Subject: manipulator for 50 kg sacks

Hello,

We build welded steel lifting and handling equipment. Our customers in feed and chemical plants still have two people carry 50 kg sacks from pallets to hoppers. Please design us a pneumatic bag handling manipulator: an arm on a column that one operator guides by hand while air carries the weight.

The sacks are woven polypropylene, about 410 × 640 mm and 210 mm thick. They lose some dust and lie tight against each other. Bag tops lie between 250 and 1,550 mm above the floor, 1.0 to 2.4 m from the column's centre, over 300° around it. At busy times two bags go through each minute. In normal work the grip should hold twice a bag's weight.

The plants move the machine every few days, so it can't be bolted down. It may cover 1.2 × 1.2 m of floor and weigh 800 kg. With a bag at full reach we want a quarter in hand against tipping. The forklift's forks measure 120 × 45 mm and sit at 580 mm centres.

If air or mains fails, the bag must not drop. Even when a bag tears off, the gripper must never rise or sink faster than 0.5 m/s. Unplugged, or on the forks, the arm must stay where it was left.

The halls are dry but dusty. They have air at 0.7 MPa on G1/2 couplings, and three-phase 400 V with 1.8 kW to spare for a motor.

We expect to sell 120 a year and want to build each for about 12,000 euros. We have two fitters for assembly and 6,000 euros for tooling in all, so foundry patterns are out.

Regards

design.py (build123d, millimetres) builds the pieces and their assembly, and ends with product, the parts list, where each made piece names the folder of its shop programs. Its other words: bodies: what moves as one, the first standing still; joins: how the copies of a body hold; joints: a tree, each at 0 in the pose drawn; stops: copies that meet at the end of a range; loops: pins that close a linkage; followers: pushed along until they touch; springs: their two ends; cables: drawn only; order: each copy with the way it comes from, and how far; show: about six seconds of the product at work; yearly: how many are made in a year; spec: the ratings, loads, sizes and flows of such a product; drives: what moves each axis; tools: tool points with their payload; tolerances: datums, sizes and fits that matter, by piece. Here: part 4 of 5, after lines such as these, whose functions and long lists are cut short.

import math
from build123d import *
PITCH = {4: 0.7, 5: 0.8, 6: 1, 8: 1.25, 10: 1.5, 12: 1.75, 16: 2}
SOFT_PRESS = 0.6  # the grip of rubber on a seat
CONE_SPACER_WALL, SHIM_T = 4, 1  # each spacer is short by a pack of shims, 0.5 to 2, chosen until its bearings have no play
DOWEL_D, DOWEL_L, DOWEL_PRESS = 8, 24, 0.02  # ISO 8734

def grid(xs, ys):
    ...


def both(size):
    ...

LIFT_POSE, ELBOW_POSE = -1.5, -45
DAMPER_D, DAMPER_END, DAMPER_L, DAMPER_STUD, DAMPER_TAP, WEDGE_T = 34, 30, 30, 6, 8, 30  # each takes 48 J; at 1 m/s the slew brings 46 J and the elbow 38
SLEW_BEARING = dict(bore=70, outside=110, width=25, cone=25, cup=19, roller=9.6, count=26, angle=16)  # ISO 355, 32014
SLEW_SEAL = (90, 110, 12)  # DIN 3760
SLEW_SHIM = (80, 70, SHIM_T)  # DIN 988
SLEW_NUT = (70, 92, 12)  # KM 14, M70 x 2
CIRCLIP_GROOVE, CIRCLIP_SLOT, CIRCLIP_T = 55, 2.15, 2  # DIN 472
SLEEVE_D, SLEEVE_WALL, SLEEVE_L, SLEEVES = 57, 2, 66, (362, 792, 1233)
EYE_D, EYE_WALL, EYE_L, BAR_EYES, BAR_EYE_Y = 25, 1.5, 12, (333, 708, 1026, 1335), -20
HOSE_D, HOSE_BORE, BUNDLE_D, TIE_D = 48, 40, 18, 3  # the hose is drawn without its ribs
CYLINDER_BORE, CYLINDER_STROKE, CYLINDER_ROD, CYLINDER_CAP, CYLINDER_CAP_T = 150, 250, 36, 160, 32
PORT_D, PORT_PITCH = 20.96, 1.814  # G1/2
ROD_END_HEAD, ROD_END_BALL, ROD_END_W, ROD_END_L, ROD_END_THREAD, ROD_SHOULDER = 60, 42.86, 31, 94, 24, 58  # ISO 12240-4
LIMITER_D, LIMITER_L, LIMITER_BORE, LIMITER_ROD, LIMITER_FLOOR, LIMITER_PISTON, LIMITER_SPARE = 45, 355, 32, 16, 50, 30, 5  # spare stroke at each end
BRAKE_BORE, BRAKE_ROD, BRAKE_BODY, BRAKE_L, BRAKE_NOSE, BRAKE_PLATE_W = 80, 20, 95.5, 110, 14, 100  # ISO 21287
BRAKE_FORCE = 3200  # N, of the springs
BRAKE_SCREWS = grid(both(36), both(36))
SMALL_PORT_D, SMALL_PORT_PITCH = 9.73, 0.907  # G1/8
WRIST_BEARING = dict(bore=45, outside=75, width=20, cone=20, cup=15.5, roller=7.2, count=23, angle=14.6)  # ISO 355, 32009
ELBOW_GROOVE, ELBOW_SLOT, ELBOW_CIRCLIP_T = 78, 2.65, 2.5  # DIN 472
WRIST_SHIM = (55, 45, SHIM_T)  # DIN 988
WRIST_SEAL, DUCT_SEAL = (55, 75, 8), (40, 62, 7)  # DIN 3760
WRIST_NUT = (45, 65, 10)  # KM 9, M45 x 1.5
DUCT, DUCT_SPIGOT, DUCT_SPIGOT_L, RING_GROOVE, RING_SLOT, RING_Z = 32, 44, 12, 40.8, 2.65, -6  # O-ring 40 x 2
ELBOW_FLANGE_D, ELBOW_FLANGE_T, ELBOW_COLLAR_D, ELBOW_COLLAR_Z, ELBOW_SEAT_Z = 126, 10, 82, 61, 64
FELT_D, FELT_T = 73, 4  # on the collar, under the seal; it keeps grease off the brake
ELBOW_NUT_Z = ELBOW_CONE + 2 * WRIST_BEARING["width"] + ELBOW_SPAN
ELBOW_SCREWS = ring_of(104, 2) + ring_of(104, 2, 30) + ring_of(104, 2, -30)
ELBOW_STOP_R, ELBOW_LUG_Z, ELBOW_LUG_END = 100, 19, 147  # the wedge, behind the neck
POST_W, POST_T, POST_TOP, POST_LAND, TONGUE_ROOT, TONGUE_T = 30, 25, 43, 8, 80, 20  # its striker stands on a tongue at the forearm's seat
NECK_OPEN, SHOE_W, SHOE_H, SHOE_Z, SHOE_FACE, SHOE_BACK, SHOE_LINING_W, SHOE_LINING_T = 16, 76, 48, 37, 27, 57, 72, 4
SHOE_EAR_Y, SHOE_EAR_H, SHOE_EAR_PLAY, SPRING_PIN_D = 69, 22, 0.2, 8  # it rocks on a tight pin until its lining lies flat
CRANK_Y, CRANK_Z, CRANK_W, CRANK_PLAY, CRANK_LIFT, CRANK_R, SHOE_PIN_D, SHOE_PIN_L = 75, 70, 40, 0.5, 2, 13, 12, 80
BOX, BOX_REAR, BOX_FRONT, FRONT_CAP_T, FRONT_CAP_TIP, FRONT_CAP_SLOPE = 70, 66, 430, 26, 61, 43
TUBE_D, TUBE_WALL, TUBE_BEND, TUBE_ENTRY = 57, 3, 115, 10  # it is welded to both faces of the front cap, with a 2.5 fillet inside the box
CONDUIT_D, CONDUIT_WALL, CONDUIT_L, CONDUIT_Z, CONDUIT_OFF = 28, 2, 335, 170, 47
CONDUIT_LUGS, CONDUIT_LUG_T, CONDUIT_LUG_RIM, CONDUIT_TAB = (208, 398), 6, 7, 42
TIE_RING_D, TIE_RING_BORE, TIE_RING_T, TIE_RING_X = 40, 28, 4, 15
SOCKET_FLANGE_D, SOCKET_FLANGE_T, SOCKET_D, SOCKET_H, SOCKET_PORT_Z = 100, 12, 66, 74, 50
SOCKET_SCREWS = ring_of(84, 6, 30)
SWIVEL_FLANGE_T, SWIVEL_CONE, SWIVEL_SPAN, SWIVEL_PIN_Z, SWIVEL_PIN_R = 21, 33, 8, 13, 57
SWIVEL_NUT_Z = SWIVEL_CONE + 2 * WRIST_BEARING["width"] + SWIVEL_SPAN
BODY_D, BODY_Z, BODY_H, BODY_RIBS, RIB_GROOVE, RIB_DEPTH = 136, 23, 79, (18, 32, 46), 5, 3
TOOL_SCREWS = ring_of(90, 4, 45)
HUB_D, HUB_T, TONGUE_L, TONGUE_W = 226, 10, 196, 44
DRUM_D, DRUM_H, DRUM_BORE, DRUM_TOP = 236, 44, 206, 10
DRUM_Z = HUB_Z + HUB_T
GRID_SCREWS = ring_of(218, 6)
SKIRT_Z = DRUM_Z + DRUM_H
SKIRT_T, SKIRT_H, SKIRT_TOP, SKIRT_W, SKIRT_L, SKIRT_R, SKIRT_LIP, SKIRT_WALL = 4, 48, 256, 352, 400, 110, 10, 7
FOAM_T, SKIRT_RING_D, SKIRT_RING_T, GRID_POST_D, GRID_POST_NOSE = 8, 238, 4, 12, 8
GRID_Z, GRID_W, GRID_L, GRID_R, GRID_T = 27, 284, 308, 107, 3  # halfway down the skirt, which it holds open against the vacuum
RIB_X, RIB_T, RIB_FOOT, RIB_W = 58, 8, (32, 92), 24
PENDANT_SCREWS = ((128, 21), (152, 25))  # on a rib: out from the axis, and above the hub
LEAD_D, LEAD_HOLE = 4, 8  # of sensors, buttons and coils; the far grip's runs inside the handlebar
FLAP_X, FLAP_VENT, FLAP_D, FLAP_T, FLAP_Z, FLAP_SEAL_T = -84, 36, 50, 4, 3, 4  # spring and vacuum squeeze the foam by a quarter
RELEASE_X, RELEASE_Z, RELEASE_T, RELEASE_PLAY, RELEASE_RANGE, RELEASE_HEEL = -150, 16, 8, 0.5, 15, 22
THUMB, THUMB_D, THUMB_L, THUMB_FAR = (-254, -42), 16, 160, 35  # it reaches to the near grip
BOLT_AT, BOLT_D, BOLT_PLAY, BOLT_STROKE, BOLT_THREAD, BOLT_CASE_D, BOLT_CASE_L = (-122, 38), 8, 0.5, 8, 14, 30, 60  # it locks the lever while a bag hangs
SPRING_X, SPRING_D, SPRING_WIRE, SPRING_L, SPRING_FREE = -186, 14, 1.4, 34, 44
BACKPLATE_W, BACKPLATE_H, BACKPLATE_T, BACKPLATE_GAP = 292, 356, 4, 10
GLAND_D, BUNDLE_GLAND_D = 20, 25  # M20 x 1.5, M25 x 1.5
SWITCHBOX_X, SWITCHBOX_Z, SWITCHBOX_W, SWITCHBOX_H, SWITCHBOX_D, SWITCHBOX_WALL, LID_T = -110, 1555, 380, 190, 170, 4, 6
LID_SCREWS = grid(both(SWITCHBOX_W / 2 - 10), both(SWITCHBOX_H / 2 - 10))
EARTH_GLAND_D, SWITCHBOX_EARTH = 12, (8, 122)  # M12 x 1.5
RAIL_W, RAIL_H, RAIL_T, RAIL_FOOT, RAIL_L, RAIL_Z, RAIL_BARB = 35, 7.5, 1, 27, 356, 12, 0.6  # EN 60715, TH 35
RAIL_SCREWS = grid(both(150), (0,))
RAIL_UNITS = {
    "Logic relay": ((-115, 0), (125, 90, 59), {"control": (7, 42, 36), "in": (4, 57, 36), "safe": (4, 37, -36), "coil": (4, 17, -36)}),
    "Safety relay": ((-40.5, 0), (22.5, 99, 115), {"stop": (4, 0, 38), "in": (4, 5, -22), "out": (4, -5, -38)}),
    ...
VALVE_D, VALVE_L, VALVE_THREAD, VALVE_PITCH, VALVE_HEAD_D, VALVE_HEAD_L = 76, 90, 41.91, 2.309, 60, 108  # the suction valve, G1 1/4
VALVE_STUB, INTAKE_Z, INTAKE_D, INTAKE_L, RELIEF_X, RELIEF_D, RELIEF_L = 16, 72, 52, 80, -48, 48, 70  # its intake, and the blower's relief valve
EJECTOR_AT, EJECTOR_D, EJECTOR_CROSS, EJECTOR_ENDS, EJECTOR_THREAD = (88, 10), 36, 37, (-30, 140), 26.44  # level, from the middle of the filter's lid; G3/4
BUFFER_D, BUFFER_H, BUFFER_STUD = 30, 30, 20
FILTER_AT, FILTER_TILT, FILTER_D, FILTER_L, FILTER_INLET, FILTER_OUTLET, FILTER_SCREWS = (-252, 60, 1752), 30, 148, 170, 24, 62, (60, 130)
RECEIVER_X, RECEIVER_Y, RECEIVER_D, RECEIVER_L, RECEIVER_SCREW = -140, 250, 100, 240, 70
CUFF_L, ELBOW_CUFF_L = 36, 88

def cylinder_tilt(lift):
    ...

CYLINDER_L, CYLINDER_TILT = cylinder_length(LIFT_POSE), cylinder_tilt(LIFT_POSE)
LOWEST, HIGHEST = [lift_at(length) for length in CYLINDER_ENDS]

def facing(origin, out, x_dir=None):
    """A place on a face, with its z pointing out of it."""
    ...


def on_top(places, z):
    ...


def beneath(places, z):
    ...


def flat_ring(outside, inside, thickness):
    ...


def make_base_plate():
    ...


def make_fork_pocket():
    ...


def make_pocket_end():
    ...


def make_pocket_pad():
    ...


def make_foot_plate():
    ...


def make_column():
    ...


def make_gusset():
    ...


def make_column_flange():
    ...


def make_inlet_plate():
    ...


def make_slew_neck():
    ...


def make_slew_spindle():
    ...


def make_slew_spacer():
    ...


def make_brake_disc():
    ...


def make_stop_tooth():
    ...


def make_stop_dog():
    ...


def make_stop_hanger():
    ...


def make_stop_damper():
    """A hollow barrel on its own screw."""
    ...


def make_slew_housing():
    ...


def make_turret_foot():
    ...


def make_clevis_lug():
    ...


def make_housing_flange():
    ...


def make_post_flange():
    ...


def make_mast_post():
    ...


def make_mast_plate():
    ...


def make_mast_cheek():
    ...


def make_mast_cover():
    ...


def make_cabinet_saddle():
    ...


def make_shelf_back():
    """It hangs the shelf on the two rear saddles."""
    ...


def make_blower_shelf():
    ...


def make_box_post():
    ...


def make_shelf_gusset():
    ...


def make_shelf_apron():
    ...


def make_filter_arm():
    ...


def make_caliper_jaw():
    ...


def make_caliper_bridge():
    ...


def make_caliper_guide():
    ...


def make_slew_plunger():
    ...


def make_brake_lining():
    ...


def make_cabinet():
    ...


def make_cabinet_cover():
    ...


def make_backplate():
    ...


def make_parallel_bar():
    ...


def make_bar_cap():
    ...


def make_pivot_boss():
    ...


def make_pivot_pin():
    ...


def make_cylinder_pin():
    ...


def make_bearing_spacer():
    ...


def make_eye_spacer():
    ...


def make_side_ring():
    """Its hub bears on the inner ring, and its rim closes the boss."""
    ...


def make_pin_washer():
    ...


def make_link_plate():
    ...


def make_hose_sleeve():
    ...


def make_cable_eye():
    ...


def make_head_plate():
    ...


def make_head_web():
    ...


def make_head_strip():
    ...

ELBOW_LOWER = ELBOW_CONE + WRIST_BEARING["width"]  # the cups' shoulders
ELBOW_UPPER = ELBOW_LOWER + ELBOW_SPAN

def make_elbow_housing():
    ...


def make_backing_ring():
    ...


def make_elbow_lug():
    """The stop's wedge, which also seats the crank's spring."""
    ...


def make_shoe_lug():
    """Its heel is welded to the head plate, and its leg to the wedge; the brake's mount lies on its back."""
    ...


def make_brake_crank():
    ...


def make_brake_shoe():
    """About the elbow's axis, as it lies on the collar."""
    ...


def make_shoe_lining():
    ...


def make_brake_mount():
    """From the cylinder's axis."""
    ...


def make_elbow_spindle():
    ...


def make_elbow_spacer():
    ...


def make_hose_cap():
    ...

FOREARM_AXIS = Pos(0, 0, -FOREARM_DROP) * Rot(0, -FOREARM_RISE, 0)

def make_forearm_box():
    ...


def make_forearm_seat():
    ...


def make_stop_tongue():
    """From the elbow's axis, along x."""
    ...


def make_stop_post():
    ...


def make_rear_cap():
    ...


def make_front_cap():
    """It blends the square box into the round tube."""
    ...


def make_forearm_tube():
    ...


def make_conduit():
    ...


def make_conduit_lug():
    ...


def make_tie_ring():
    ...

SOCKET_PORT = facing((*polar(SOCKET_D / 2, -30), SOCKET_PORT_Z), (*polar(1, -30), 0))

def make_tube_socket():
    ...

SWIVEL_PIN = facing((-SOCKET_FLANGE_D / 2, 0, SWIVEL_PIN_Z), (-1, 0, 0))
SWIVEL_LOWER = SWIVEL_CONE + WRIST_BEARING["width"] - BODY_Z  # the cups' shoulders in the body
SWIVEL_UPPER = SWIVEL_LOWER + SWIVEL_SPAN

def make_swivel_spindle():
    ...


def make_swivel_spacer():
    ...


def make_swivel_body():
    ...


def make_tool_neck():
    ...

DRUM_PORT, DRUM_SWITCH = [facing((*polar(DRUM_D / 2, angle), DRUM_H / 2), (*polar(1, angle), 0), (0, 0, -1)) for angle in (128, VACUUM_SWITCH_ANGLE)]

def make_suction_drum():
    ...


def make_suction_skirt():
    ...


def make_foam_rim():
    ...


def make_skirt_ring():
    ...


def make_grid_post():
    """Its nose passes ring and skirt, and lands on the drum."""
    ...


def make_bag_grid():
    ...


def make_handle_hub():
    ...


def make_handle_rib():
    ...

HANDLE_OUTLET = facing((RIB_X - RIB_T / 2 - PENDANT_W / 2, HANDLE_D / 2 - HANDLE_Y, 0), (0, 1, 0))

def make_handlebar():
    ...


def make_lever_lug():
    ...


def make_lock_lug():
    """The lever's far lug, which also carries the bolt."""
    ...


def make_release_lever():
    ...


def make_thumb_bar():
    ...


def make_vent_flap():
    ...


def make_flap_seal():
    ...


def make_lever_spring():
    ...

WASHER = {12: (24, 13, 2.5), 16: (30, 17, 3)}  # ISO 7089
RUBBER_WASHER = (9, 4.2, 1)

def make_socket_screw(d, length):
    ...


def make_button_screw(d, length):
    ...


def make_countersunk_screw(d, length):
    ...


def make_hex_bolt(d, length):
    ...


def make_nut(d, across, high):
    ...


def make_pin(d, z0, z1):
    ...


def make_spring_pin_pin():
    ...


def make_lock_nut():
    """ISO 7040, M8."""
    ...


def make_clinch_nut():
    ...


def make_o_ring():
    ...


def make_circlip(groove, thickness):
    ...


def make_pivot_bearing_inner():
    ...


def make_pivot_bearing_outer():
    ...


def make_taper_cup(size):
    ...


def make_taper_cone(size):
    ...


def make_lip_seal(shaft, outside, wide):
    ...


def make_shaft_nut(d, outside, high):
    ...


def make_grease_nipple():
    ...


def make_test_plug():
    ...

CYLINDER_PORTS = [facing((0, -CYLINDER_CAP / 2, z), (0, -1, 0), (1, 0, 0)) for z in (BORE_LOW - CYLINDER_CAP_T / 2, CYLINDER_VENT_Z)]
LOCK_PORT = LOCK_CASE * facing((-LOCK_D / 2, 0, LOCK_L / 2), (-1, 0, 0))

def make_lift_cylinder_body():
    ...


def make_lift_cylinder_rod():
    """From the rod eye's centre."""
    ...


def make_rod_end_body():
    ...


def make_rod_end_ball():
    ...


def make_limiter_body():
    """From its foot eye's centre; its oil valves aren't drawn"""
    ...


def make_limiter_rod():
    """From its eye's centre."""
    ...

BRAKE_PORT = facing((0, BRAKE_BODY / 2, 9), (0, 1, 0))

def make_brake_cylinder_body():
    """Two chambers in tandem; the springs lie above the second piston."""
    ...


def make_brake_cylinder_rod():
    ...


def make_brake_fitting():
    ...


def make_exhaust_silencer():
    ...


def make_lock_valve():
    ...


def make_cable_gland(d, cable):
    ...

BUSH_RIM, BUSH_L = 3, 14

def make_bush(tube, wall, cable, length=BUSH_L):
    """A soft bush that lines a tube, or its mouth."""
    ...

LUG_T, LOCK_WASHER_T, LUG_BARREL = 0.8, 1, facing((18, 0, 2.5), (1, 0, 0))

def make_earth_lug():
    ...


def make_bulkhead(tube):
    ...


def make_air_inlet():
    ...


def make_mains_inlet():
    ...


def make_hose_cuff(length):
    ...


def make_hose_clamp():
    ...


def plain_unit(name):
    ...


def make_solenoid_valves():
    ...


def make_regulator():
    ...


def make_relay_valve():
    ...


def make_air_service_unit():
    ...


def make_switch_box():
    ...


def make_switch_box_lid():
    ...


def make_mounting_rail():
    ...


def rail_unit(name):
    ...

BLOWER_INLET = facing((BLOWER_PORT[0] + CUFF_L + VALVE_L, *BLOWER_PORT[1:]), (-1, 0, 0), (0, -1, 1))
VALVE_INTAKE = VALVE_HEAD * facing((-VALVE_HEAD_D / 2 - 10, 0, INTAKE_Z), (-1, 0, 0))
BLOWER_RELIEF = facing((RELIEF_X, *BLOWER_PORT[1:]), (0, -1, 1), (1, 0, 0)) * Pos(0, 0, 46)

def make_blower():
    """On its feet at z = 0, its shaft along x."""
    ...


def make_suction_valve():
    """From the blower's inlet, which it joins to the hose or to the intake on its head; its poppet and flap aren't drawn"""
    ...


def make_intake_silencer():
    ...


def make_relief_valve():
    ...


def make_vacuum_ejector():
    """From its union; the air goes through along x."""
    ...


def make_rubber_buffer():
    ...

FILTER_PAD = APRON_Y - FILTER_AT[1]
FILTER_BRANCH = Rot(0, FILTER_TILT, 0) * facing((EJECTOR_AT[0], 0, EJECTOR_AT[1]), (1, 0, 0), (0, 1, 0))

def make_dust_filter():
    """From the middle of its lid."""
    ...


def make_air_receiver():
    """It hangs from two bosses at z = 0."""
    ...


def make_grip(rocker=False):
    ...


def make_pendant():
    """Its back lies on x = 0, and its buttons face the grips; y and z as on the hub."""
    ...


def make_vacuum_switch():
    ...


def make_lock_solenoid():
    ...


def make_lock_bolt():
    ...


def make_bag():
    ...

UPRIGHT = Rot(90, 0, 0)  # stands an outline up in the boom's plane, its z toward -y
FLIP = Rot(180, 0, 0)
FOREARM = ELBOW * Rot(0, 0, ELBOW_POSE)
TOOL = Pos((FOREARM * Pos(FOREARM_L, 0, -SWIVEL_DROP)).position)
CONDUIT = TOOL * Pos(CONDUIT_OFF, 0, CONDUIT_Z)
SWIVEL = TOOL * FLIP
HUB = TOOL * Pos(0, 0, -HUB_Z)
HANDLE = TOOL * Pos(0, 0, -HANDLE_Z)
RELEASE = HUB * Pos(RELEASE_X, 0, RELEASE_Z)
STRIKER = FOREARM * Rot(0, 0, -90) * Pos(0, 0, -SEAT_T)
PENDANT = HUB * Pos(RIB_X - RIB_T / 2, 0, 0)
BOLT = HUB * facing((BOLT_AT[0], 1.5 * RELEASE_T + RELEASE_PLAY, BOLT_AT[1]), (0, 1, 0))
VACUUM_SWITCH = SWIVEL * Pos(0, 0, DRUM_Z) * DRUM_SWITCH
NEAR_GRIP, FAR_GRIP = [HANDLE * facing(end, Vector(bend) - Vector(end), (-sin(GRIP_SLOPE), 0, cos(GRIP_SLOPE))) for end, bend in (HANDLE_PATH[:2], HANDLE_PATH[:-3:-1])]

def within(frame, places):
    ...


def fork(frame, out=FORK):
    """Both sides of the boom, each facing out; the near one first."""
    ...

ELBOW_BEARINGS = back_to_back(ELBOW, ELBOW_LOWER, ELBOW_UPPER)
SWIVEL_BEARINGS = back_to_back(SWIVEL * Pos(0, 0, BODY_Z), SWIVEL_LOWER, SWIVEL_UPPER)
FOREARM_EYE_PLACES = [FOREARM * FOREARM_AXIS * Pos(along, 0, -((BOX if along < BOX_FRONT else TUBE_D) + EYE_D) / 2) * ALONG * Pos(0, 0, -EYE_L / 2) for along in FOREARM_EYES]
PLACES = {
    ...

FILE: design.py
    "forearm": {
        "Elbow spindle": [FOREARM],
        "Swivel spindle": [SWIVEL],
        "O-ring": [FOREARM * Pos(0, 0, RING_Z), SWIVEL * Pos(0, 0, RING_Z)],
        "Felt ring": [FOREARM * Pos(0, 0, ELBOW_COLLAR_Z)],
        "Dowel": [SWIVEL * SWIVEL_PIN * Pos(0, 0, -DOWEL_L / 2)],
        "Screw M8x25": within(FOREARM, on_top(ELBOW_SCREWS, ELBOW_FLANGE_T)),
        "Wrist bearing cone": ELBOW_BEARINGS + SWIVEL_BEARINGS,
        "Elbow spacer": [FOREARM * Pos(0, 0, ELBOW_LOWER)],
        "Swivel spacer": [SWIVEL * Pos(0, 0, BODY_Z + SWIVEL_LOWER)],
        "Wrist shim": [FOREARM * Pos(0, 0, ELBOW_UPPER - SHIM_T), SWIVEL * Pos(0, 0, BODY_Z + SWIVEL_UPPER - SHIM_T)],
        "Wrist nut": [FOREARM * Pos(0, 0, ELBOW_NUT_Z), SWIVEL * Pos(0, 0, SWIVEL_NUT_Z)],
        "Forearm seat": [FOREARM],
        "Stop tongue": [STRIKER],
        "Stop post": [STRIKER * Pos(ELBOW_STOP_R, 0, TONGUE_T)],
        "Forearm box": [FOREARM * FOREARM_AXIS],
        "Rear cap": [FOREARM * FOREARM_AXIS * facing((-BOX_REAR, 0, 0), (-1, 0, 0), (0, 1, 0))],
        "Front cap": [FOREARM * FOREARM_AXIS * facing((BOX_FRONT, 0, 0), (1, 0, 0), (0, 1, 0))],
        "Forearm tube": [FOREARM],
        "Cable eye": FOREARM_EYE_PLACES,
        "Eye bush": [at * FLIP for at in FOREARM_EYE_PLACES],
        "Conduit lug": [TOOL * Pos(0, 0, z) for z in CONDUIT_LUGS],
        "Conduit": [CONDUIT],
        "Tie ring": [TOOL * Pos(TIE_RING_X, -TUBE_D / 2, z - TIE_RING_D / 2) * UPRIGHT for z in CONDUIT_LUGS],
        "Conduit bush": [CONDUIT * FLIP, CONDUIT * Pos(0, 0, CONDUIT_L)],
        "Tube socket": [TOOL],
        "Test plug": [TOOL * SOCKET_PORT],
        "Bolt M6x45": [TOOL * Pos(-CONDUIT_TAB, 0, CONDUIT_LUGS[0] + CONDUIT_LUG_T)],
        "Screw M6x25": within(TOOL, on_top(SOCKET_SCREWS, SOCKET_FLANGE_T)),
    },
    "tool": {
        "Swivel body": [SWIVEL * Pos(0, 0, BODY_Z)],
        "Wrist bearing cup": SWIVEL_BEARINGS,
        "Wrist seal": [SWIVEL * Pos(0, 0, BODY_Z)],
        "Dowel": [SWIVEL * Pos(SWIVEL_PIN_R, 0, BODY_Z - DOWEL_L / 2), RELEASE * UPRIGHT * Pos(0, 0, -DOWEL_L / 2)],
        "Tool neck": [SWIVEL * Pos(0, 0, BODY_Z + BODY_H)],
        "Duct seal": [SWIVEL * Pos(0, 0, BODY_Z + BODY_H + DUCT_SEAL[2] + 1) * FLIP],
        "Handle hub": [HUB * Pos(0, 0, -HUB_T)],
        "Handle rib": [HUB * Pos(x, 0, 0) * Rot(0, 0, angle) * UPRIGHT * Pos(0, 0, -RIB_T / 2) for x, angle in grid(both(RIB_X), both(90))],
        "Handlebar": [HANDLE],
        "Grip": [NEAR_GRIP],
        "Switch grip": [FAR_GRIP],
        "Lead bush": [HANDLE * HANDLE_OUTLET],
        "Lever lug": fork(RELEASE, RELEASE_T / 2 + RELEASE_PLAY)[:1],
        "Lock lug": [RELEASE * Pos(0, 1.5 * RELEASE_T + RELEASE_PLAY, 0) * UPRIGHT],
        "Lock solenoid": [BOLT],
        "Screw M6x10": [HUB * Pos(SPRING_X, 0, 0)],
        "Lever spring": [HUB * Pos(SPRING_X, 0, 0)],
        "Pendant": [PENDANT],
        "Screw M5x16": [HUB * facing((RIB_X + RIB_T / 2, -y, z), (1, 0, 0)) for y, z in PENDANT_SCREWS],
        "Suction drum": [SWIVEL * Pos(0, 0, DRUM_Z)],
        "Test plug": [SWIVEL * Pos(0, 0, DRUM_Z) * DRUM_PORT],
        "Vacuum switch": [VACUUM_SWITCH],
        "Screw M8x120": within(SWIVEL, on_top(TOOL_SCREWS, DRUM_Z + DRUM_TOP)),
        "Suction skirt": [SWIVEL * Pos(0, 0, SKIRT_Z)],
        "Foam rim": [SWIVEL * Pos(0, 0, SKIRT_Z + SKIRT_H)],
        "Skirt ring": [SWIVEL * Pos(0, 0, SKIRT_Z + SKIRT_T)],
        "Grid post": within(SWIVEL, on_top(GRID_SCREWS, SKIRT_Z)),
        "Bag grid": [SWIVEL * Pos(0, 0, SKIRT_Z + GRID_Z)],
        "Screw M5x40": within(SWIVEL, on_top(GRID_SCREWS, SKIRT_Z + GRID_Z + GRID_T)),
        "Bag": [TOOL * Pos(0, 0, -SKIRT_Z - SKIRT_H - FOAM_T)],
    },
    "bolt": {"Lock bolt": [BOLT]},
    "lever": {
        "Release lever": [HUB * UPRIGHT * Pos(0, 0, -RELEASE_T / 2)],
        "Thumb bar": [HUB * UPRIGHT * Pos(*THUMB, THUMB_L / 2 - THUMB_FAR)],
        "Vent flap": [HUB * Pos(FLAP_X, 0, FLAP_Z)],
        "Flap seal": [HUB * Pos(FLAP_X, 0, FLAP_Z - FLAP_SEAL_T)],
    },
}


def fitted(name, piece):
    return [at * piece for carried in PLACES.values() for at in carried.get(name, [])]


if __name__ == "__main__":
    assembly = Compound(children=[
        *fitted("Base plate", make_base_plate()),  # Base plate
        *fitted("Pocket pad", make_pocket_pad()),  # Pocket pad
        *fitted("Fork pocket", make_fork_pocket()),  # Fork pocket
        *fitted("Pocket end", make_pocket_end()),  # Pocket end
        *fitted("Washer M12", flat_ring(*WASHER[12])),  # Washer M12
        *fitted("Bolt M12x30", make_hex_bolt(12, 30)),  # Bolt M12x30
        *fitted("Foot plate", make_foot_plate()),  # Foot plate
        *fitted("Washer M16", flat_ring(*WASHER[16])),  # Washer M16
        *fitted("Bolt M16x45", make_hex_bolt(16, 45)),  # Bolt M16x45
        *fitted("Column", make_column()),  # Column
        *fitted("Gusset", make_gusset()),  # Gusset
        *fitted("Column flange", make_column_flange()),  # Column flange
        *fitted("Inlet plate", make_inlet_plate()),  # Inlet plate
        *fitted("Air inlet", make_air_inlet()),  # Air inlet
        *fitted("Mains inlet", make_mains_inlet()),  # Mains inlet
        *fitted("Lock nut M20", make_nut(GLAND_D, 24, 3)),  # Lock nut M20
        *fitted("Earth lug", make_earth_lug()),  # Earth lug
        *fitted("Lock washer M5", flat_ring(10, 5.3, LOCK_WASHER_T)),  # Lock washer M5
        *fitted("Screw M5x10", make_socket_screw(5, 10)),  # Screw M5x10
        *fitted("Slew neck", make_slew_neck()),  # Slew neck
        *fitted("Stop tooth", make_stop_tooth()),  # Stop tooth
        *fitted("Bolt M12x50", make_hex_bolt(12, 50)),  # Bolt M12x50
        *fitted("Bolt M20x55", make_hex_bolt(20, 55)),  # Bolt M20x55
        *fitted("Bolt M6x45", make_hex_bolt(6, 45)),  # Bolt M6x45
        *fitted("Nut M12", make_nut(12, 18, 10.8)),  # Nut M12
        *fitted("Brake disc", make_brake_disc()),  # Brake disc
        *fitted("Dowel", make_pin(DOWEL_D, 0, DOWEL_L)),  # Dowel
        *fitted("Slew spindle", make_slew_spindle()),  # Slew spindle
        *fitted("Slew nut", make_shaft_nut(*SLEW_NUT)),  # Slew nut
        *fitted("Slew bearing cone", make_taper_cone(SLEW_BEARING)),  # Slew bearing cone
        *fitted("Slew spacer", make_slew_spacer()),  # Slew spacer
        *fitted("Slew shim", flat_ring(*SLEW_SHIM)),  # Slew shim
        *fitted("Slew housing", make_slew_housing()),  # Slew housing
        *fitted("Slew bearing cup", make_taper_cup(SLEW_BEARING)),  # Slew bearing cup
        *fitted("Slew seal", make_lip_seal(*SLEW_SEAL)),  # Slew seal
        *fitted("Grease nipple", make_grease_nipple()),  # Grease nipple
        *fitted("Turret foot", make_turret_foot()),  # Turret foot
        *fitted("Stop hanger", make_stop_hanger()),  # Stop hanger
        *fitted("Stop dog", make_stop_dog()),  # Stop dog
        *fitted("Stop damper", make_stop_damper()),  # Stop damper
        *fitted("Clevis lug", make_clevis_lug()),  # Clevis lug
        *fitted("Housing flange", make_housing_flange()),  # Housing flange
        *fitted("Post flange", make_post_flange()),  # Post flange
        *fitted("Screw M10x30", make_socket_screw(10, 30)),  # Screw M10x30
        *fitted("Mast post", make_mast_post()),  # Mast post
        *fitted("Mast plate", make_mast_plate()),  # Mast plate
        *fitted("Mast cheek", make_mast_cheek()),  # Mast cheek
        *fitted("Mast cover", make_mast_cover()),  # Mast cover
        *fitted("Rubber washer", flat_ring(*RUBBER_WASHER)),  # Rubber washer
        *fitted("Screw M4x10", make_button_screw(4, 10)),  # Screw M4x10
        *fitted("Pivot pin", make_pivot_pin()),  # Pivot pin
        *fitted("Cylinder pin", make_cylinder_pin()),  # Cylinder pin
        *fitted("Pin washer", make_pin_washer()),  # Pin washer
        *fitted("Screw M10x20", make_button_screw(10, 20)),  # Screw M10x20
        *fitted("Side ring", make_side_ring()),  # Side ring
        *fitted("Bearing spacer", make_bearing_spacer()),  # Bearing spacer
        *fitted("Pivot bearing inner", make_pivot_bearing_inner()),  # Pivot bearing inner
        *fitted("Cabinet saddle", make_cabinet_saddle()),  # Cabinet saddle
        *fitted("Cabinet", make_cabinet()),  # Cabinet
        *fitted("Clinch nut", make_clinch_nut()),  # Clinch nut
        *fitted("Cabinet cover", make_cabinet_cover()),  # Cabinet cover
        *fitted("Cable gland", make_cable_gland(GLAND_D, 12)),  # Cable gland
        *fitted("Bulkhead union", make_bulkhead(12)),  # Bulkhead union
        *fitted("Drain union", make_bulkhead(6)),  # Drain union
        *fitted("Bundle gland", make_cable_gland(BUNDLE_GLAND_D, BUNDLE_D + 0.5)),  # Bundle gland
        *fitted("Lock nut M25", make_nut(BUNDLE_GLAND_D, 30, 3.5)),  # Lock nut M25
        *fitted("Backplate spacer", flat_ring(12, 6.4, BACKPLATE_GAP)),  # Backplate spacer
        *fitted("Backplate", make_backplate()),  # Backplate
        *fitted("Screw M6x25", make_socket_screw(6, 25)),  # Screw M6x25
        *fitted("Terminal block", rail_unit("Terminal block")),  # Terminal block
        *fitted("Motor switch", rail_unit("Motor switch")),  # Motor switch
        *fitted("Contactor", rail_unit("Contactor")),  # Contactor
        *fitted("Power supply", rail_unit("Power supply")),  # Power supply
        *fitted("Safety relay", rail_unit("Safety relay")),  # Safety relay
        *fitted("Logic relay", rail_unit("Logic relay")),  # Logic relay
        *fitted("Solenoid valves", make_solenoid_valves()),  # Solenoid valves
        *fitted("Shuttle valve", plain_unit("Shuttle valve")),  # Shuttle valve
        *fitted("Air manifold", plain_unit("Air manifold")),  # Air manifold
        *fitted("Stop valve", plain_unit("Stop valve")),  # Stop valve
        *fitted("Pressure switch", plain_unit("Pressure switch")),  # Pressure switch
        *fitted("Junction box", plain_unit("Junction box")),  # Junction box
        *fitted("Relay valve", make_relay_valve()),  # Relay valve
        *fitted("Air service unit", make_air_service_unit()),  # Air service unit
        *fitted("Regulator", make_regulator()),  # Regulator
        *fitted("Screw M4x8", make_socket_screw(4, 8)),  # Screw M4x8
        *fitted("Switch box", make_switch_box()),  # Switch box
        *fitted("Mounting rail", make_mounting_rail()),  # Mounting rail
        *fitted("Earth gland", make_cable_gland(EARTH_GLAND_D, 3.5)),  # Earth gland
        *fitted("Lock nut M12", make_nut(EARTH_GLAND_D, 15, 2.8)),  # Lock nut M12
        *fitted("Switch box lid", make_switch_box_lid()),  # Switch box lid
        *fitted("Shelf back", make_shelf_back()),  # Shelf back
        *fitted("Box post", make_box_post()),  # Box post
        *fitted("Blower shelf", make_blower_shelf()),  # Blower shelf
        *fitted("Shelf gusset", make_shelf_gusset()),  # Shelf gusset
        *fitted("Shelf apron", make_shelf_apron()),  # Shelf apron
        *fitted("Filter arm", make_filter_arm()),  # Filter arm
        *fitted("Air receiver", make_air_receiver()),  # Air receiver
        *fitted("Dust filter", make_dust_filter()),  # Dust filter
        *fitted("Vacuum ejector", make_vacuum_ejector()),  # Vacuum ejector
        *fitted("Screw M8x16", make_socket_screw(8, 16)),  # Screw M8x16
        *fitted("Rubber buffer", make_rubber_buffer()),  # Rubber buffer
        *fitted("Blower", make_blower()),  # Blower
        *fitted("Suction valve", make_suction_valve()),  # Suction valve
        *fitted("Intake silencer", make_intake_silencer()),  # Intake silencer
        *fitted("Relief valve", make_relief_valve()),  # Relief valve
        *fitted("Lock nut M8", make_lock_nut()),  # Lock nut M8
        *fitted("Hose cuff", make_hose_cuff(CUFF_L)),  # Hose cuff
        *fitted("Hose clamp", make_hose_clamp()),  # Hose clamp
        *fitted("Caliper bridge", make_caliper_bridge()),  # Caliper bridge
        *fitted("Brake cylinder", make_brake_cylinder_body()),  # Brake cylinder
        *fitted("Brake fitting", make_brake_fitting()),  # Brake fitting
        *fitted("Caliper guide", make_caliper_guide()),  # Caliper guide
        *fitted("Caliper jaw", make_caliper_jaw()),  # Caliper jaw
        *fitted("Brake lining", make_brake_lining()),  # Brake lining
        *fitted("Screw M10x80", make_socket_screw(10, 80)),  # Screw M10x80
        *fitted("Brake piston", make_brake_cylinder_rod()),  # Brake piston
        *fitted("Slew plunger", make_slew_plunger()),  # Slew plunger
        *fitted("Parallel bar", make_parallel_bar()),  # Parallel bar
        *fitted("Bar cap", make_bar_cap()),  # Bar cap
        *fitted("Pivot boss", make_pivot_boss()),  # Pivot boss
        *fitted("Circlip", make_circlip(CIRCLIP_GROOVE, CIRCLIP_T)),  # Circlip
        *fitted("Pivot bearing outer", make_pivot_bearing_outer()),  # Pivot bearing outer
        *fitted("Hose sleeve", make_hose_sleeve()),  # Hose sleeve
        *fitted("Sleeve bush", make_bush(SLEEVE_D, SLEEVE_WALL, HOSE_D, SLEEVE_L + BUSH_RIM)),  # Sleeve bush
        *fitted("Cable eye", make_cable_eye()),  # Cable eye
        *fitted("Eye bush", make_bush(EYE_D, EYE_WALL, BUNDLE_D)),  # Eye bush
        *fitted("Link plate", make_link_plate()),  # Link plate
        *fitted("Eye spacer", make_eye_spacer()),  # Eye spacer
        *fitted("Rod end ball", make_rod_end_ball()),  # Rod end ball
        *fitted("Lift cylinder", make_lift_cylinder_body()),  # Lift cylinder
        *fitted("Lock valve", make_lock_valve()),  # Lock valve
        *fitted("Lock fitting", make_brake_fitting()),  # Lock fitting
        *fitted("Exhaust silencer", make_exhaust_silencer()),  # Exhaust silencer
        *fitted("Piston rod", make_lift_cylinder_rod()),  # Piston rod
        *fitted("Rod end", make_rod_end_body()),  # Rod end
        *fitted("Jam nut M24", make_nut(ROD_END_THREAD, 36, 12)),  # Jam nut M24
        *fitted("Speed limiter", make_limiter_body()),  # Speed limiter
        *fitted("Limiter rod", make_limiter_rod()),  # Limiter rod
        *fitted("Limiter ball", make_rod_end_ball()),  # Limiter ball
        *fitted("Head plate", make_head_plate()),  # Head plate
        *fitted("Head web", make_head_web()),  # Head web
        *fitted("Head strip", make_head_strip()),  # Head strip
        *fitted("Elbow housing", make_elbow_housing()),  # Elbow housing
        *fitted("Elbow lug", make_elbow_lug()),  # Elbow lug
        *fitted("Shoe lug", make_shoe_lug()),  # Shoe lug
        *fitted("Shoe pin", make_pin(SHOE_PIN_D, 0, SHOE_PIN_L)),  # Shoe pin
        *fitted("Brake mount", make_brake_mount()),  # Brake mount
        *fitted("Elbow circlip", make_circlip(ELBOW_GROOVE, ELBOW_CIRCLIP_T)),  # Elbow circlip
        *fitted("Backing ring", make_backing_ring()),  # Backing ring
        *fitted("Wrist bearing cup", make_taper_cup(WRIST_BEARING)),  # Wrist bearing cup
        *fitted("Wrist seal", make_lip_seal(*WRIST_SEAL)),  # Wrist seal
        *fitted("Hose cap", make_hose_cap()),  # Hose cap
        *fitted("Duct seal", make_lip_seal(*DUCT_SEAL)),  # Duct seal
        *fitted("Screw M5x16", make_socket_screw(5, 16)),  # Screw M5x16
        *fitted("Elbow cuff", make_hose_cuff(ELBOW_CUFF_L)),  # Elbow cuff
        *fitted("Brake crank", make_brake_crank()),  # Brake crank
        *fitted("Brake shoe", make_brake_shoe()),  # Brake shoe
        *fitted("Shoe lining", make_shoe_lining()),  # Shoe lining
        *fitted("Spring pin", make_spring_pin_pin()),  # Spring pin
        *fitted("Elbow spindle", make_elbow_spindle()),  # Elbow spindle
        *fitted("Swivel spindle", make_swivel_spindle()),  # Swivel spindle
        *fitted("O-ring", make_o_ring()),  # O-ring
        *fitted("Felt ring", flat_ring(FELT_D, WRIST_SEAL[0] - SOFT_PRESS, FELT_T)),  # Felt ring
        *fitted("Screw M10x25", make_countersunk_screw(10, 25)),  # Screw M10x25
        *fitted("Screw M8x25", make_countersunk_screw(8, 25)),  # Screw M8x25
        *fitted("Wrist bearing cone", make_taper_cone(WRIST_BEARING)),  # Wrist bearing cone
        *fitted("Elbow spacer", make_elbow_spacer()),  # Elbow spacer
        *fitted("Swivel spacer", make_swivel_spacer()),  # Swivel spacer
        *fitted("Wrist shim", flat_ring(*WRIST_SHIM)),  # Wrist shim
        *fitted("Wrist nut", make_shaft_nut(*WRIST_NUT)),  # Wrist nut
        *fitted("Forearm seat", make_forearm_seat()),  # Forearm seat
        *fitted("Stop tongue", make_stop_tongue()),  # Stop tongue
        *fitted("Stop post", make_stop_post()),  # Stop post
        *fitted("Forearm box", make_forearm_box()),  # Forearm box
        *fitted("Rear cap", make_rear_cap()),  # Rear cap
        *fitted("Front cap", make_front_cap()),  # Front cap
        *fitted("Forearm tube", make_forearm_tube()),  # Forearm tube
        *fitted("Conduit lug", make_conduit_lug()),  # Conduit lug
        *fitted("Conduit", make_conduit()),  # Conduit
        *fitted("Tie ring", make_tie_ring()),  # Tie ring
        *fitted("Conduit bush", make_bush(CONDUIT_D, CONDUIT_WALL, BUNDLE_D)),  # Conduit bush
        *fitted("Tube socket", make_tube_socket()),  # Tube socket
        *fitted("Test plug", make_test_plug()),  # Test plug
        *fitted("Swivel body", make_swivel_body()),  # Swivel body
        *fitted("Tool neck", make_tool_neck()),  # Tool neck
        *fitted("Handle hub", make_handle_hub()),  # Handle hub
        *fitted("Handle rib", make_handle_rib()),  # Handle rib
        *fitted("Handlebar", make_handlebar()),  # Handlebar
        *fitted("Grip", make_grip()),  # Grip
        *fitted("Switch grip", make_grip(rocker=True)),  # Switch grip
        *fitted("Lead bush", make_bush(LEAD_HOLE + 4, 2, LEAD_D, 3)),  # Lead bush
        *fitted("Lever lug", make_lever_lug()),  # Lever lug
        *fitted("Lock lug", make_lock_lug()),  # Lock lug
        *fitted("Lock solenoid", make_lock_solenoid()),  # Lock solenoid
        *fitted("Lock bolt", make_lock_bolt()),  # Lock bolt
        *fitted("Screw M6x10", make_socket_screw(6, 10)),  # Screw M6x10
        *fitted("Lever spring", make_lever_spring()),  # Lever spring
        *fitted("Pendant", make_pendant()),  # Pendant
        *fitted("Suction drum", make_suction_drum()),  # Suction drum
        *fitted("Vacuum switch", make_vacuum_switch()),  # Vacuum switch
        *fitted("Screw M8x120", make_socket_screw(8, 120)),  # Screw M8x120
        *fitted("Suction skirt", make_suction_skirt()),  # Suction skirt
        *fitted("Foam rim", make_foam_rim()),  # Foam rim
        *fitted("Skirt ring", make_skirt_ring()),  # Skirt ring
        *fitted("Grid post", make_grid_post()),  # Grid post
        *fitted("Bag grid", make_bag_grid()),  # Bag grid
        *fitted("Screw M5x40", make_button_screw(5, 40)),  # Screw M5x40
        *fitted("Bag", make_bag()),  # Bag
        *fitted("Release lever", make_release_lever()),  # Release lever
        *fitted("Thumb bar", make_thumb_bar()),  # Thumb bar
        *fitted("Vent flap", make_vent_flap()),  # Vent flap
        *fitted("Flap seal", make_flap_seal()),  # Flap seal
    ])


def copies(name, body=None):
    """The names of a piece's copies: all of them, or those on one body."""
    owners = [owner for owner, carried in PLACES.items() for _ in carried.get(name, [])]
    return [f"{name}-{k}" for k, owner in enumerate(owners, 1) if body in (None, owner)]


def point(frame, x=0, y=0, z=0):
    return [round(v, 3) for v in (frame * Pos(x, y, z)).position]


def way(frame, x=0, y=0, z=1):
    return [round(v, 5) for v in (frame * Pos(x, y, z)).position - frame.position]


# What the pieces are
GREEN, YELLOW, RED = "#2fa23c paint", "#d2c614 paint", "#d8321e paint"
S235, S355, C45, CRMO, ALUMINIUM, STAINLESS = "mild steel S235", "structural steel S355", "steel C45", "alloy steel 42CrMo4", "aluminium 6061-T6", "stainless steel 304"
MADE = {
    (S235, GREEN): ["Base plate", "Fork pocket", "Pocket end", "Pocket pad", "Foot plate", "Column", "Gusset", "Column flange", "Inlet plate"],
    (S355, YELLOW): ["Slew neck", "Slew housing", "Pivot boss", "Elbow housing", "Parallel bar", "Forearm box", "Forearm tube"],
    (S235, YELLOW): ["Turret foot", "Stop dog", "Clevis lug", "Housing flange", "Post flange", "Mast post", "Mast plate", "Mast cheek", "Cabinet saddle", "Shelf back", "Blower shelf",
                     "Shelf gusset", "Shelf apron", "Filter arm", "Box post", "Bar cap", "Link plate", "Head plate", "Head web", "Head strip", "Elbow lug", "Shoe lug", "Brake mount",
                     "Forearm seat", "Rear cap", "Front cap", "Conduit", "Conduit lug", "Tie ring", "Stop tooth", "Stop hanger", "Stop tongue", "Stop post"],
    (S235, "zinc steel"): ["Brake disc", "Caliper jaw", "Caliper bridge", "Brake crank", "Brake shoe", "Backplate", "Bearing spacer", "Eye spacer", "Side ring", "Pin washer", "Skirt ring", "Bag grid"],
    (C45, "zinc steel"): ["Caliper guide", "Grid post"],
    (S235, RED): ["Handle hub", "Handle rib", "Handlebar", "Lever lug", "Lock lug", "Release lever", "Thumb bar", "Vent flap"],
    ("steel DC01", YELLOW): ["Cabinet"],
    (CRMO, "ground steel"): ["Slew spindle", "Elbow spindle", "Swivel spindle"],
    (C45, "ground steel"): ["Pivot pin", "Cylinder pin"],
    (C45, "steel"): ["Slew spacer", "Elbow spacer", "Swivel spacer", "Backing ring"],
    (STAINLESS, "stainless steel"): ["Hose sleeve", "Cable eye", "Tube socket"],
    (ALUMINIUM, "black anodised"): ["Swivel body", "Hose cap"],
    (ALUMINIUM, "aluminium"): ["Tool neck", "Suction drum"],
    ("brass C360", "brass"): ["Slew plunger"],
    ("phenolic laminate", "#4a3524 plastic"): ["Brake lining"],
    ("ABS", "#d2c614 plastic"): ["Mast cover", "Cabinet cover"],
    ("rubber NR", "#a5793f rubber"): ["Suction skirt"],
    ("foam", "#4a4038 foam"): ["Foam rim", "Flap seal"],
    ("spring steel", "zinc steel"): ["Lever spring"],
}
STANDARD = {
    "Bolt M16x45": "ISO4017 M16x45", "Bolt M12x30": "ISO4017 M12x30", "Bolt M12x50": "ISO4017 M12x50",
    "Bolt M20x55": "ISO4017 M20x55", "Bolt M6x45": "ISO4017 M6x45",
    "Washer M16": "ISO7089 M16", "Washer M12": "ISO7089 M12",
    "Nut M12": "ISO4032 M12", "Lock nut M8": "ISO7040 M8", "Jam nut M24": "ISO4035 M24x2",
    "Clinch nut": "CLINCH M4",
    **{f"Screw {size}": f"ISO4762 {size}" for size in ("M10x80", "M10x30", "M8x120", "M8x16", "M6x25", "M6x10", "M5x16", "M5x10", "M4x8")},
    **{f"Screw {size}": f"ISO7380 {size}" for size in ("M10x20", "M5x40", "M4x10")},
    **{f"Screw {size}": f"ISO10642 {size}" for size in ("M10x25", "M8x25")},
    "O-ring": "ORING 40x2",
}


def bought(name, material, finish, grams, *threads):
    return {"bought": name, "material": material, "finish": finish, "grams": grams, **({"threads": list(threads)} if threads else {})}


def thread(male, d, depth, at=Pos(), pitch=None):
    """A thread that runs down from a place."""
    return {"male": male, "d": d, "pitch": pitch or PITCH[d], "from": point(at), "to": point(at, z=-depth)}


def male(d, depth, at=Pos(), pitch=None):
    return thread(True, d, depth, at, pitch)


def female(d, depth, at=Pos(), pitch=None):
    return thread(False, d, depth, at, pitch)


LIFT_CYLINDER = (f"tie-rod air cylinder, bore {CYLINDER_BORE}, stroke {CYLINDER_STROKE}, low friction, cushioned at both ends, bushed foot eye, 1 MPa, "
                 "with spring-applied rod lock, 10 kN both ways, opened by 0.3 MPa")

BRAKE_CYLINDER = f"spring-applied brake cylinder, {BRAKE_FORCE} N, stroke 6, two pistons of bore {BRAKE_BORE} in tandem, drawn back by air at 0.45 MPa"
PIVOT_BALLS = "double-row angular contact ball bearing 3205-2RS, 25 x 52 x 20.6"
LOCK_BOLT = f"solenoid lock bolt 24 V 8 W, M{BOLT_THREAD} x 1.5, bolt {BOLT_D}, stroke {BOLT_STROKE}, pushed out by its spring, IP65"
SLEW_TAPER, WRIST_TAPER = "taper roller bearing 32014, 70 x 110 x 25", "taper roller bearing 32009, 45 x 75 x 20"
SPEED_LIMITER = (f"hydraulic speed limiter, stroke {CYLINDER_STROKE + 2 * LIMITER_SPARE}, 8 kN, with a flow regulator each way that holds 64 mm/s at any load "
                 "and stands open below it, ball eyes of bore 25")
ROD_END = "rod end M24 x 2, male, right-hand, bore 25, 68 kN"
RACE = ("bearing steel 100Cr6", "ground steel")
UNITS_BOUGHT = {
    "Slew bearing cup": bought(SLEW_TAPER, *RACE, 262),
    "Slew bearing cone": bought(SLEW_TAPER, *RACE, 578),
    "Wrist bearing cup": bought(WRIST_TAPER, *RACE, 112),
    "Wrist bearing cone": bought(WRIST_TAPER, *RACE, 228),
    "Pivot bearing outer": bought(PIVOT_BALLS, *RACE, 120),
    "Pivot bearing inner": bought(PIVOT_BALLS, *RACE, 60),
    "Slew shim": bought("shim ring 70 x 80 x 1, steel, DIN 988", "steel", "steel", 9.2),
    "Wrist shim": bought("shim ring 45 x 55 x 1, steel, DIN 988", "steel", "steel", 6.2),
    "Slew seal": bought("rotary shaft seal 90 x 110 x 12, type A, nbr", "rubber NBR", "black rubber", 58),
    "Wrist seal": bought("rotary shaft seal 55 x 75 x 8, type A, nbr", "rubber NBR", "black rubber", 28),
    "Duct seal": bought("rotary shaft seal 40 x 62 x 7, type A, nbr", "rubber NBR", "black rubber", 21),
    "Slew nut": bought("shaft nut M70 x 2, size KM 14, with locking screw", "steel", "blackened steel", 240, female(SLEW_NUT[0], SLEW_NUT[2], FLIP, 2)),
    "Wrist nut": bought("shaft nut M45 x 1.5, size KM 9, with locking screw", "steel", "blackened steel", 120, female(WRIST_NUT[0], WRIST_NUT[2], FLIP, 1.5)),
    "Circlip": {**bought("bore circlip DIN 472 52 x 2, groove 55 x 2.15", "spring steel", "blackened steel", 8.8), "flexible": True},
    "Elbow circlip": {**bought("bore circlip DIN 472 75 x 2.5, groove 78 x 2.65", "spring steel", "blackened steel", 18), "flexible": True},
    "Dowel": bought(f"hardened dowel pin {DOWEL_D} m6 x {DOWEL_L}, steel, ISO 8734", *RACE, 9.4),
    "Shoe pin": bought(f"hardened dowel pin {SHOE_PIN_D} m6 x {SHOE_PIN_L}, steel, ISO 8734", *RACE, 71),
    "Spring pin": bought(f"slotted spring pin ISO 8752 {SPRING_PIN_D} x {CRANK_W}, heavy duty, 42.76 kN", "spring steel", "oiled spring steel", 8.903),
    "Shoe lining": bought(f"moulded brake lining {SHOE_H} x {SHOE_LINING_T}, curved, friction 0.42, for 3 MPa", "phenolic friction compound", "#4a3524 plastic", 34),
    "Felt ring": bought(f"felt washer {WRIST_SEAL[0]} x {FELT_D} x {FELT_T}", "felt", "light grey fabric", 2.6),
    "Stop damper": bought(f"axial profile damper {DAMPER_D} x {DAMPER_L}, 48 J in a stroke of 14, with its M6 screw", "TPE and steel", "black rubber", 24, male(6, DAMPER_STUD)),
    "Earth lug": bought("earth ring lug, crimped, for 1.5 mm2 and M5", "copper", "tin", 1),
    "Lock washer M5": bought("toothed lock washer DIN 6798 A, M5", "spring steel", "zinc steel", 0.4),
    "Rubber washer": bought("EPDM washer M4, 9 x 1", "rubber EPDM", "black rubber", 0.1),
    "Conduit bush": bought("open cable bush for a 24 mm bore", "TPE", "black rubber", 3),
    "Lead bush": bought("open cable bush for an 8 mm hole", "TPE", "black rubber", 0.4),
    "Eye bush": bought("open cable bush for a 22 mm bore", "TPE", "white rubber", 2),
    "Sleeve bush": bought("hose liner bush for a 53 mm bore, 69 long", "TPE", "light grey rubber", 27),
    "Grease nipple": bought("grease nipple M8x1, DIN 71412 A, straight", "steel", "zinc steel", 4.4, male(8, 5.5, pitch=1)),
    "Test plug": bought("screw plug DIN908 M8x1, steel, hexagon socket 4", "steel", "zinc steel", 5, male(8, 8, pitch=1)),
    "Lift cylinder": bought(LIFT_CYLINDER, "aluminium", YELLOW, 14100, *[female(PORT_D, 14, at, PORT_PITCH) for at in CYLINDER_PORTS], female(SMALL_PORT_D, 8, LOCK_PORT, SMALL_PORT_PITCH)),
    "Piston rod": bought(LIFT_CYLINDER, "steel", "chrome", 4800, female(ROD_END_THREAD, 42, Pos(0, 0, -ROD_SHOULDER), 2)),
    "Rod end": bought(ROD_END, "steel", "zinc steel", 481, male(ROD_END_THREAD, 57, Pos(0, 0, -37), 2)),
    "Rod end ball": bought(ROD_END, "bearing steel 100Cr6", "chrome", 169),
    "Speed limiter": bought(SPEED_LIMITER, "steel", YELLOW, 2500),
    "Limiter rod": bought(SPEED_LIMITER, "steel", "chrome", 1050),
    "Limiter ball": bought(SPEED_LIMITER, "bearing steel 100Cr6", "chrome", 169),
    "Lock valve": bought("pilot-operated check valve G1/2 with manual bleed, 12 mm push-in", "aluminium", "aluminium", 110, male(PORT_D, 10, pitch=PORT_PITCH)),
    "Exhaust silencer": bought("elbow with exhaust silencer G1/2", "brass", "nickel", 120, male(PORT_D, 10, pitch=PORT_PITCH)),
    "Lock fitting": bought("push-in quick-exhaust fitting G1/8, 6 mm tube", "brass", "nickel", 12, male(SMALL_PORT_D, 6, pitch=SMALL_PORT_PITCH)),
    "Brake cylinder": bought(BRAKE_CYLINDER, "aluminium", YELLOW, 2300, female(SMALL_PORT_D, 8, BRAKE_PORT, SMALL_PORT_PITCH), *[female(10, 16, at) for at in beneath(BRAKE_SCREWS, 0)]),
    "Brake piston": bought(BRAKE_CYLINDER, "steel", "chrome", 480, female(12, 22, Pos(0, 0, -BRAKE_NOSE) * FLIP)),
    "Brake fitting": bought("push-in quick-exhaust fitting G1/8, 6 mm tube", "brass", "nickel", 12, male(SMALL_PORT_D, 6, pitch=SMALL_PORT_PITCH)),
    "Air inlet": bought("bulkhead shut-off valve M20 x 1.5 with G1/2 coupling plug, 12 mm push-in", "brass", "nickel", 220, male(GLAND_D, 20, pitch=1.5)),
    "Mains inlet": bought("panel inlet plug M20 x 1.5, 3 poles and earth, 400 V 16 A, IP67, with cord grip", "PA6", "black plastic", 45, male(GLAND_D, 14, pitch=1.5)),
    "Cable gland": bought("cable gland M20 x 1.5, 6 to 12 mm", "PA6", "black plastic", 11, male(GLAND_D, 9, pitch=1.5)),
    "Bundle gland": bought("cable gland M25 x 1.5, 13 to 18 mm", "PA6", "black plastic", 18, male(BUNDLE_GLAND_D, 9, pitch=1.5)),
    "Bulkhead union": bought("push-in bulkhead union M20 x 1.5, 12 mm tube", "brass", "nickel", 70, male(GLAND_D, 10, pitch=1.5)),
    "Drain union": bought("push-in bulkhead union M20 x 1.5, 6 mm tube", "brass", "nickel", 70, male(GLAND_D, 10, pitch=1.5)),
    "Earth gland": bought("cable gland M12 x 1.5, 3 to 6.5 mm", "PA6", "black plastic", 4, male(EARTH_GLAND_D, 9, pitch=1.5)),
    "Lock nut M12": bought("hex lock nut M12x1.5, 15 across flats, 2.8 high", "brass", "nickel", 2, female(EARTH_GLAND_D, 2.8, FLIP, 1.5)),
    "Lock nut M20": bought("hex lock nut M20x1.5, 24 across flats, 3 high", "brass", "nickel", 5.3, female(GLAND_D, 3, FLIP, 1.5)),
    "Lock nut M25": bought("hex lock nut M25x1.5, 30 across flats, 3.5 high", "brass", "nickel", 9.5, female(BUNDLE_GLAND_D, 3.5, FLIP, 1.5)),
    "Backplate spacer": bought("aluminium round spacer M6 x 10, plain, outside 12", "aluminium", "aluminium", 2.2),
    "Switch box": bought("enclosure 380 x 190 x 170, IP65, with wall lugs and threaded inserts", "PC", "light grey plastic", 1350,
                         *[female(5, 14, at) for at in on_top(LID_SCREWS, SWITCHBOX_D)], *[female(4, 9, at) for at in on_top(RAIL_SCREWS, RAIL_Z)]),
    "Switch box lid": bought("enclosure lid 380 x 190 with moulded gasket and lockable door-coupling isolator handle, IP65", "PC", "light grey plastic", 580),
    "Mounting rail": bought(f"DIN rail TH 35 x 7.5, {RAIL_L} long", "steel", "zinc steel", 125),
    "Terminal block": bought("terminal block for DIN rail, 3 poles and 4 earth ways, 500 V 24 A", "PA6", "grey plastic", 110),
    "Motor switch": bought("fused isolating switch for DIN rail, 400 V 10 A, with door-coupling shaft", "PA6", "dark grey plastic", 380),
    "Contactor": bought("contactor for DIN rail, 400 V 9 A, coil 24 V 4 W, with thermal overload relay 4 to 6 A", "PA6", "light grey plastic", 600),
    "Power supply": bought("power supply for DIN rail, 400 V to 24 V 2.5 A, fused, with a 1 kJ capacitor buffer and a mains-failure contact", "aluminium", "aluminium", 850),
    "Safety relay": bought("two-channel emergency stop relay for DIN rail, 24 V 2 W, monitored manual reset", "PA6", "yellow plastic", 190),
    "Logic relay": bought("programmable logic relay for DIN rail, 24 V 6 W, 16 inputs, 10 relay outputs in separately fed groups", "PC", "light grey plastic", 280),
    "Junction box": bought("sensor and valve junction box 24 V, keyed sockets: 32 poles, 19 poles, M12 and M8, IP67", "PBT-GF30", "black plastic", 200),
    "Solenoid valves": bought("terminal of six 3/2 solenoid valves 24 V 1 W, 300 l/min, normally closed, one with its own supply, 6 mm push-in, IP65", "aluminium", "black plastic", 700),
    "Stop valve": bought("soft-start and dump valve 24 V 2 W, normally closed, with flow limiter, 12 mm push-in, IP65", "aluminium", "light grey paint", 430),
    "Pressure switch": bought("pressure switch 24 V, two outputs, 0 to 1 MPa, 6 mm push-in, IP65", "PBT-GF30", "light grey plastic", 45),
    "Regulator": bought("precision air regulator 0.01 to 0.8 MPa, with 6 mm push-in elbows", "aluminium", "light grey paint", 160),
    "Shuttle valve": bought("shuttle valve, 6 mm push-in", "aluminium", "aluminium", 60),
    "Air manifold": bought("air manifold with check valve, 12, 10 and 6 mm push-in", "aluminium", "aluminium", 280),
    "Relay valve": bought("air-piloted precision relay valve with lockable exhaust throttle, set to 1 dm3/(s bar), 12 and 6 mm push-in", "aluminium", "light grey paint", 640),
    "Air service unit": bought("filter regulator and mist separator, 0.6 MPa, with pressure switch 24 V, IP65, and 12 mm push-in elbows", "aluminium", "light grey paint", 760),
    "Suction valve": bought("air-piloted 3/2 vacuum valve, normally open, with non-return flap, G1 1/4 union, G1 1/4 intake and 40 mm spigot", "aluminium", "aluminium", 900,
                            male(VALVE_THREAD, VALVE_STUB, pitch=VALVE_PITCH), female(VALVE_THREAD, 20, VALVE_INTAKE, VALVE_PITCH)),
    "Intake silencer": bought("intake filter and silencer G1 1/4, 200 m3/h", "aluminium", "aluminium", 190, male(VALVE_THREAD, VALVE_STUB, pitch=VALVE_PITCH)),
    "Relief valve": bought("vacuum relief valve G1 1/4 with intake screen, set to -25 kPa", "aluminium", "aluminium", 260, male(VALVE_THREAD, VALVE_STUB, pitch=VALVE_PITCH)),
    "Vacuum ejector": bought("multi-stage vacuum ejector, 7 l/s at -10 kPa on 210 l/min, with non-return valve, silencer, G3/4 union and 6 mm push-in", "aluminium", "aluminium", 380,
                             male(EJECTOR_THREAD, 12, pitch=PORT_PITCH)),
    "Blower": bought("side-channel blower 400 V 1.8 kW, 200 m3/h, -25 kPa, with thermal cut-out and a relief branch at its inlet", "aluminium", "aluminium", 22000,
                     *[female(VALVE_THREAD, 20, at, VALVE_PITCH) for at in (BLOWER_INLET, BLOWER_RELIEF)]),
    "Rubber buffer": bought("rubber buffer mount 30 x 30 M8, two studs 20 mm", "rubber NR and steel", "black rubber", 57, male(8, BUFFER_STUD), male(8, BUFFER_STUD, Pos(0, 0, BUFFER_H) * FLIP)),
    "Dust filter": bought("inline vacuum dust filter, 40 mm spigots, G3/4 branch on its clean side", "steel", "zinc steel", 2100, female(EJECTOR_THREAD, 15, FILTER_BRANCH, PORT_PITCH),
                          *[female(8, 13, facing((0, FILTER_PAD, -down), (0, 1, 0))) for down in FILTER_SCREWS]),
    "Air receiver": bought("air receiver 1.5 l, 1.1 MPa, with drain", "steel", YELLOW, 1700, *[female(8, 10, at) for at in on_top(grid(both(RECEIVER_SCREW), (0,)), 0)]),
    "Hose cuff": bought("cuff for 40 mm vacuum hose, 36 long", "TPE", "black rubber", 26),
    "Elbow cuff": bought("cuff for 40 mm vacuum hose, 88 long", "TPE", "black rubber", 62),
    "Hose clamp": bought("worm-drive hose clip DIN 3017, 40 to 60", STAINLESS, "stainless steel", 24),
    "Grip": bought("handle grip for 25 mm tube", "rubber", "#2b2b2d rubber", 55),
    "Switch grip": bought("handle grip for 25 mm tube with spring-centred thumb rocker 24 V 1 A, IP65", "rubber", "#2b2b2d rubber", 75),
    "Vacuum switch": bought("vacuum switch 24 V with display, two outputs, swivel port G1/8, IP65", "PBT-GF30", "grey plastic", 45, male(SMALL_PORT_D, 8, pitch=SMALL_PORT_PITCH)),
    "Lock solenoid": bought(LOCK_BOLT, "steel", "zinc steel", 230, male(BOLT_THREAD, RELEASE_T, pitch=1.5)),
    "Lock bolt": bought(LOCK_BOLT, "steel", "steel", 43),
    "Pendant": bought("control pendant 24 V 3 A with two-channel emergency stop, start and brake buttons, three M8 sockets, and a sounder", "ABS", "black plastic", 230,
                      *[female(5, 10, facing((0, -y, z), (1, 0, 0))) for y, z in PENDANT_SCREWS]),
    "Bag": {**bought("woven sack, 50 kg", "PP fabric", "#f1eff2 fabric", 50000), "prop": True},
}
PIECES = {
    **{name: {"folder": name.lower().replace(" ", "_"), "material": material, "finish": finish} for (material, finish), names in MADE.items() for name in names},
    **{name: {"bought": standard, **({"finish": "zinc steel"} if name.startswith("Screw") else {})} for name, standard in STANDARD.items()},
    **UNITS_BOUGHT,
}


# Joins; welds are MIG fillets, with 309L wire where stainless meets steel, and the sleeves and eyes are tacked.
# Screws in the covers, the pendant and the switch box go in dry, with a nylon patch, since thread locker cracks ABS and PC.
# The two bolts for the ride stay dry too.
# Other screws without a lock nut or a toothed washer are fitted with medium thread locker. The gripper's flat faces, from the swivel's body
# to the drum, and the test plugs get anaerobic sealant; neither film is drawn
def joined(how, base, *others):
    return [[copy, base, how] for other in others for copy in ([other] if isinstance(other, str) else other)]


def paired(how, firsts, seconds):
    return [[first, second, how] for first, second in zip(firsts, seconds)]


PADS, RIBS, LININGS, SADDLES = copies("Pocket pad"), copies("Handle rib"), copies("Brake lining"), copies("Cabinet saddle")
SHOE_SPRING_COPY, LEVER_SPRING_COPY = copies("Lever spring")
*SWIVEL_STOPS, RELEASE_PIN = copies("Dowel", "forearm") + copies("Dowel", "tool")
JOINS = [
    *joined("weld", "Fork pocket-1", PADS[:2], "Pocket end-1"), *joined("weld", "Fork pocket-2", PADS[2:], "Pocket end-2"),
    *joined("weld", "Column-1", "Foot plate-1", "Column flange-1", "Inlet plate-1", copies("Gusset")),
    *joined("weld", "Foot plate-1", copies("Gusset")),
    *joined("press", "Slew neck-1", "Slew spindle-1", copies("Dowel", "frame")),
    *joined("weld", "Slew neck-1", "Stop tooth-1"),
    *joined("weld", "Slew housing-1", "Turret foot-1", "Housing flange-1", SADDLES[:2]),
    *joined("weld", "Turret foot-1", "Stop hanger-1", copies("Clevis lug")), *joined("weld", "Stop hanger-1", "Stop dog-1"),
    *joined("weld", "Blower shelf-1", "Shelf back-1", "Shelf gusset-1", "Shelf apron-1", "Filter arm-1", copies("Box post")),
    *joined("weld", "Shelf back-1", "Shelf gusset-1"),
    *joined("press", "Slew housing-1", copies("Slew bearing cup"), "Slew seal-1"),
    *joined("press", "Housing flange-1", copies("Dowel", "turret")),
    *joined("weld", "Mast post-1", "Post flange-1", "Mast plate-1", SADDLES[2:]),
    *joined("weld", "Mast plate-1", copies("Mast cheek")),
    *joined("press", "Cabinet-1", copies("Clinch nut")),
    *joined("snap", "Mounting rail-1", [f"{name}-1" for name in RAIL_UNITS]),
    *paired("glue", LININGS, ["Caliper jaw-1", "Slew plunger-1"]),
    *joined("glue", "Brake shoe-1", "Shoe lining-1"), *joined("press", "Brake shoe-1", "Spring pin-1"),
    *paired("clamp", copies("Hose clamp"), copies("Hose cuff") + copies("Elbow cuff")),
    *paired("press", copies("Hose cuff") + copies("Elbow cuff"), ["Dust filter-1", "Dust filter-1", "Suction valve-1", "Hose cap-1"]),
    *joined("weld", "Parallel bar-1", copies("Pivot boss", "upper bar"), copies("Bar cap", "upper bar"), copies("Hose sleeve")),
    *joined("weld", "Parallel bar-2", copies("Pivot boss", "lower bar"), copies("Bar cap", "lower bar"), copies("Cable eye", "lower bar")),
    *paired("press", copies("Pivot bearing outer"), [boss for boss in copies("Pivot boss") for _ in range(2)]),
    *joined("weld", "Elbow housing-1", copies("Head plate")),
    *joined("weld", "Head web-1", copies("Head plate")),
    *joined("weld", "Head plate-2", "Head strip-1", copies("Shoe lug")),
    *joined("weld", "Elbow lug-1", copies("Shoe lug")),
    *joined("press", "Shoe pin-1", copies("Shoe lug")),
    *joined("press", "Elbow spindle-1", "Felt ring-1"),
    *joined("press", "Elbow housing-1", copies("Wrist bearing cup", "head"), "Wrist seal-1"),
    *paired("press", copies("Duct seal"), ["Hose cap-1", "Tool neck-1"]),
    *paired("press", SWIVEL_STOPS, ["Swivel spindle-1", "Swivel body-1"]),
    *joined("press", RELEASE_PIN, "Lever lug-1", "Lock lug-1"),
    *paired("press", copies("Sleeve bush"), copies("Hose sleeve")),
    *paired("press", copies("Eye bush"), copies("Cable eye")),
    *joined("weld", "Forearm box-1", "Forearm seat-1", "Rear cap-1", "Front cap-1", copies("Cable eye", "forearm")[:2]),
    *joined("weld", "Forearm seat-1", "Rear cap-1", "Stop tongue-1"), *joined("weld", "Stop tongue-1", "Stop post-1"),
    *joined("weld", "Forearm tube-1", "Front cap-1", "Tube socket-1", copies("Conduit lug"), copies("Cable eye", "forearm")[2:]),
    *joined("weld", "Conduit-1", copies("Conduit lug")),
    *paired("weld", copies("Tie ring"), copies("Conduit lug")),
    *joined("press", "Conduit-1", copies("Conduit bush")),
    *joined("press", "Swivel body-1", copies("Wrist bearing cup", "tool"), "Wrist seal-2"),
    *joined("weld", "Handle hub-1", RIBS, "Lever lug-1", "Lock lug-1"),
    *joined("weld", "Handlebar-1", RIBS),
    *joined("press", "Handlebar-1", "Grip-1", "Switch grip-1", "Lead bush-1"),
    *joined("weld", "Release lever-1", "Thumb bar-1", "Vent flap-1"),
    *joined("glue", "Vent flap-1", "Flap seal-1"),
    *joined("glue", "Suction skirt-1", "Foam rim-1"),
]

# Motion
UP, DOWN, NEAR, FAR, OUT, BACK = [0, 0, 1], [0, 0, -1], [0, -1, 0], [0, 1, 0], [1, 0, 0], [-1, 0, 0]
LIFT = [round(end - LIFT_POSE, 2) for end in (LOWEST, HIGHEST)]
TILTS = [cylinder_tilt(LOWEST + (HIGHEST - LOWEST) * k / 20) - CYLINDER_TILT for k in range(21)]
TILT = [round(min(TILTS), 2), round(max(TILTS), 2)]
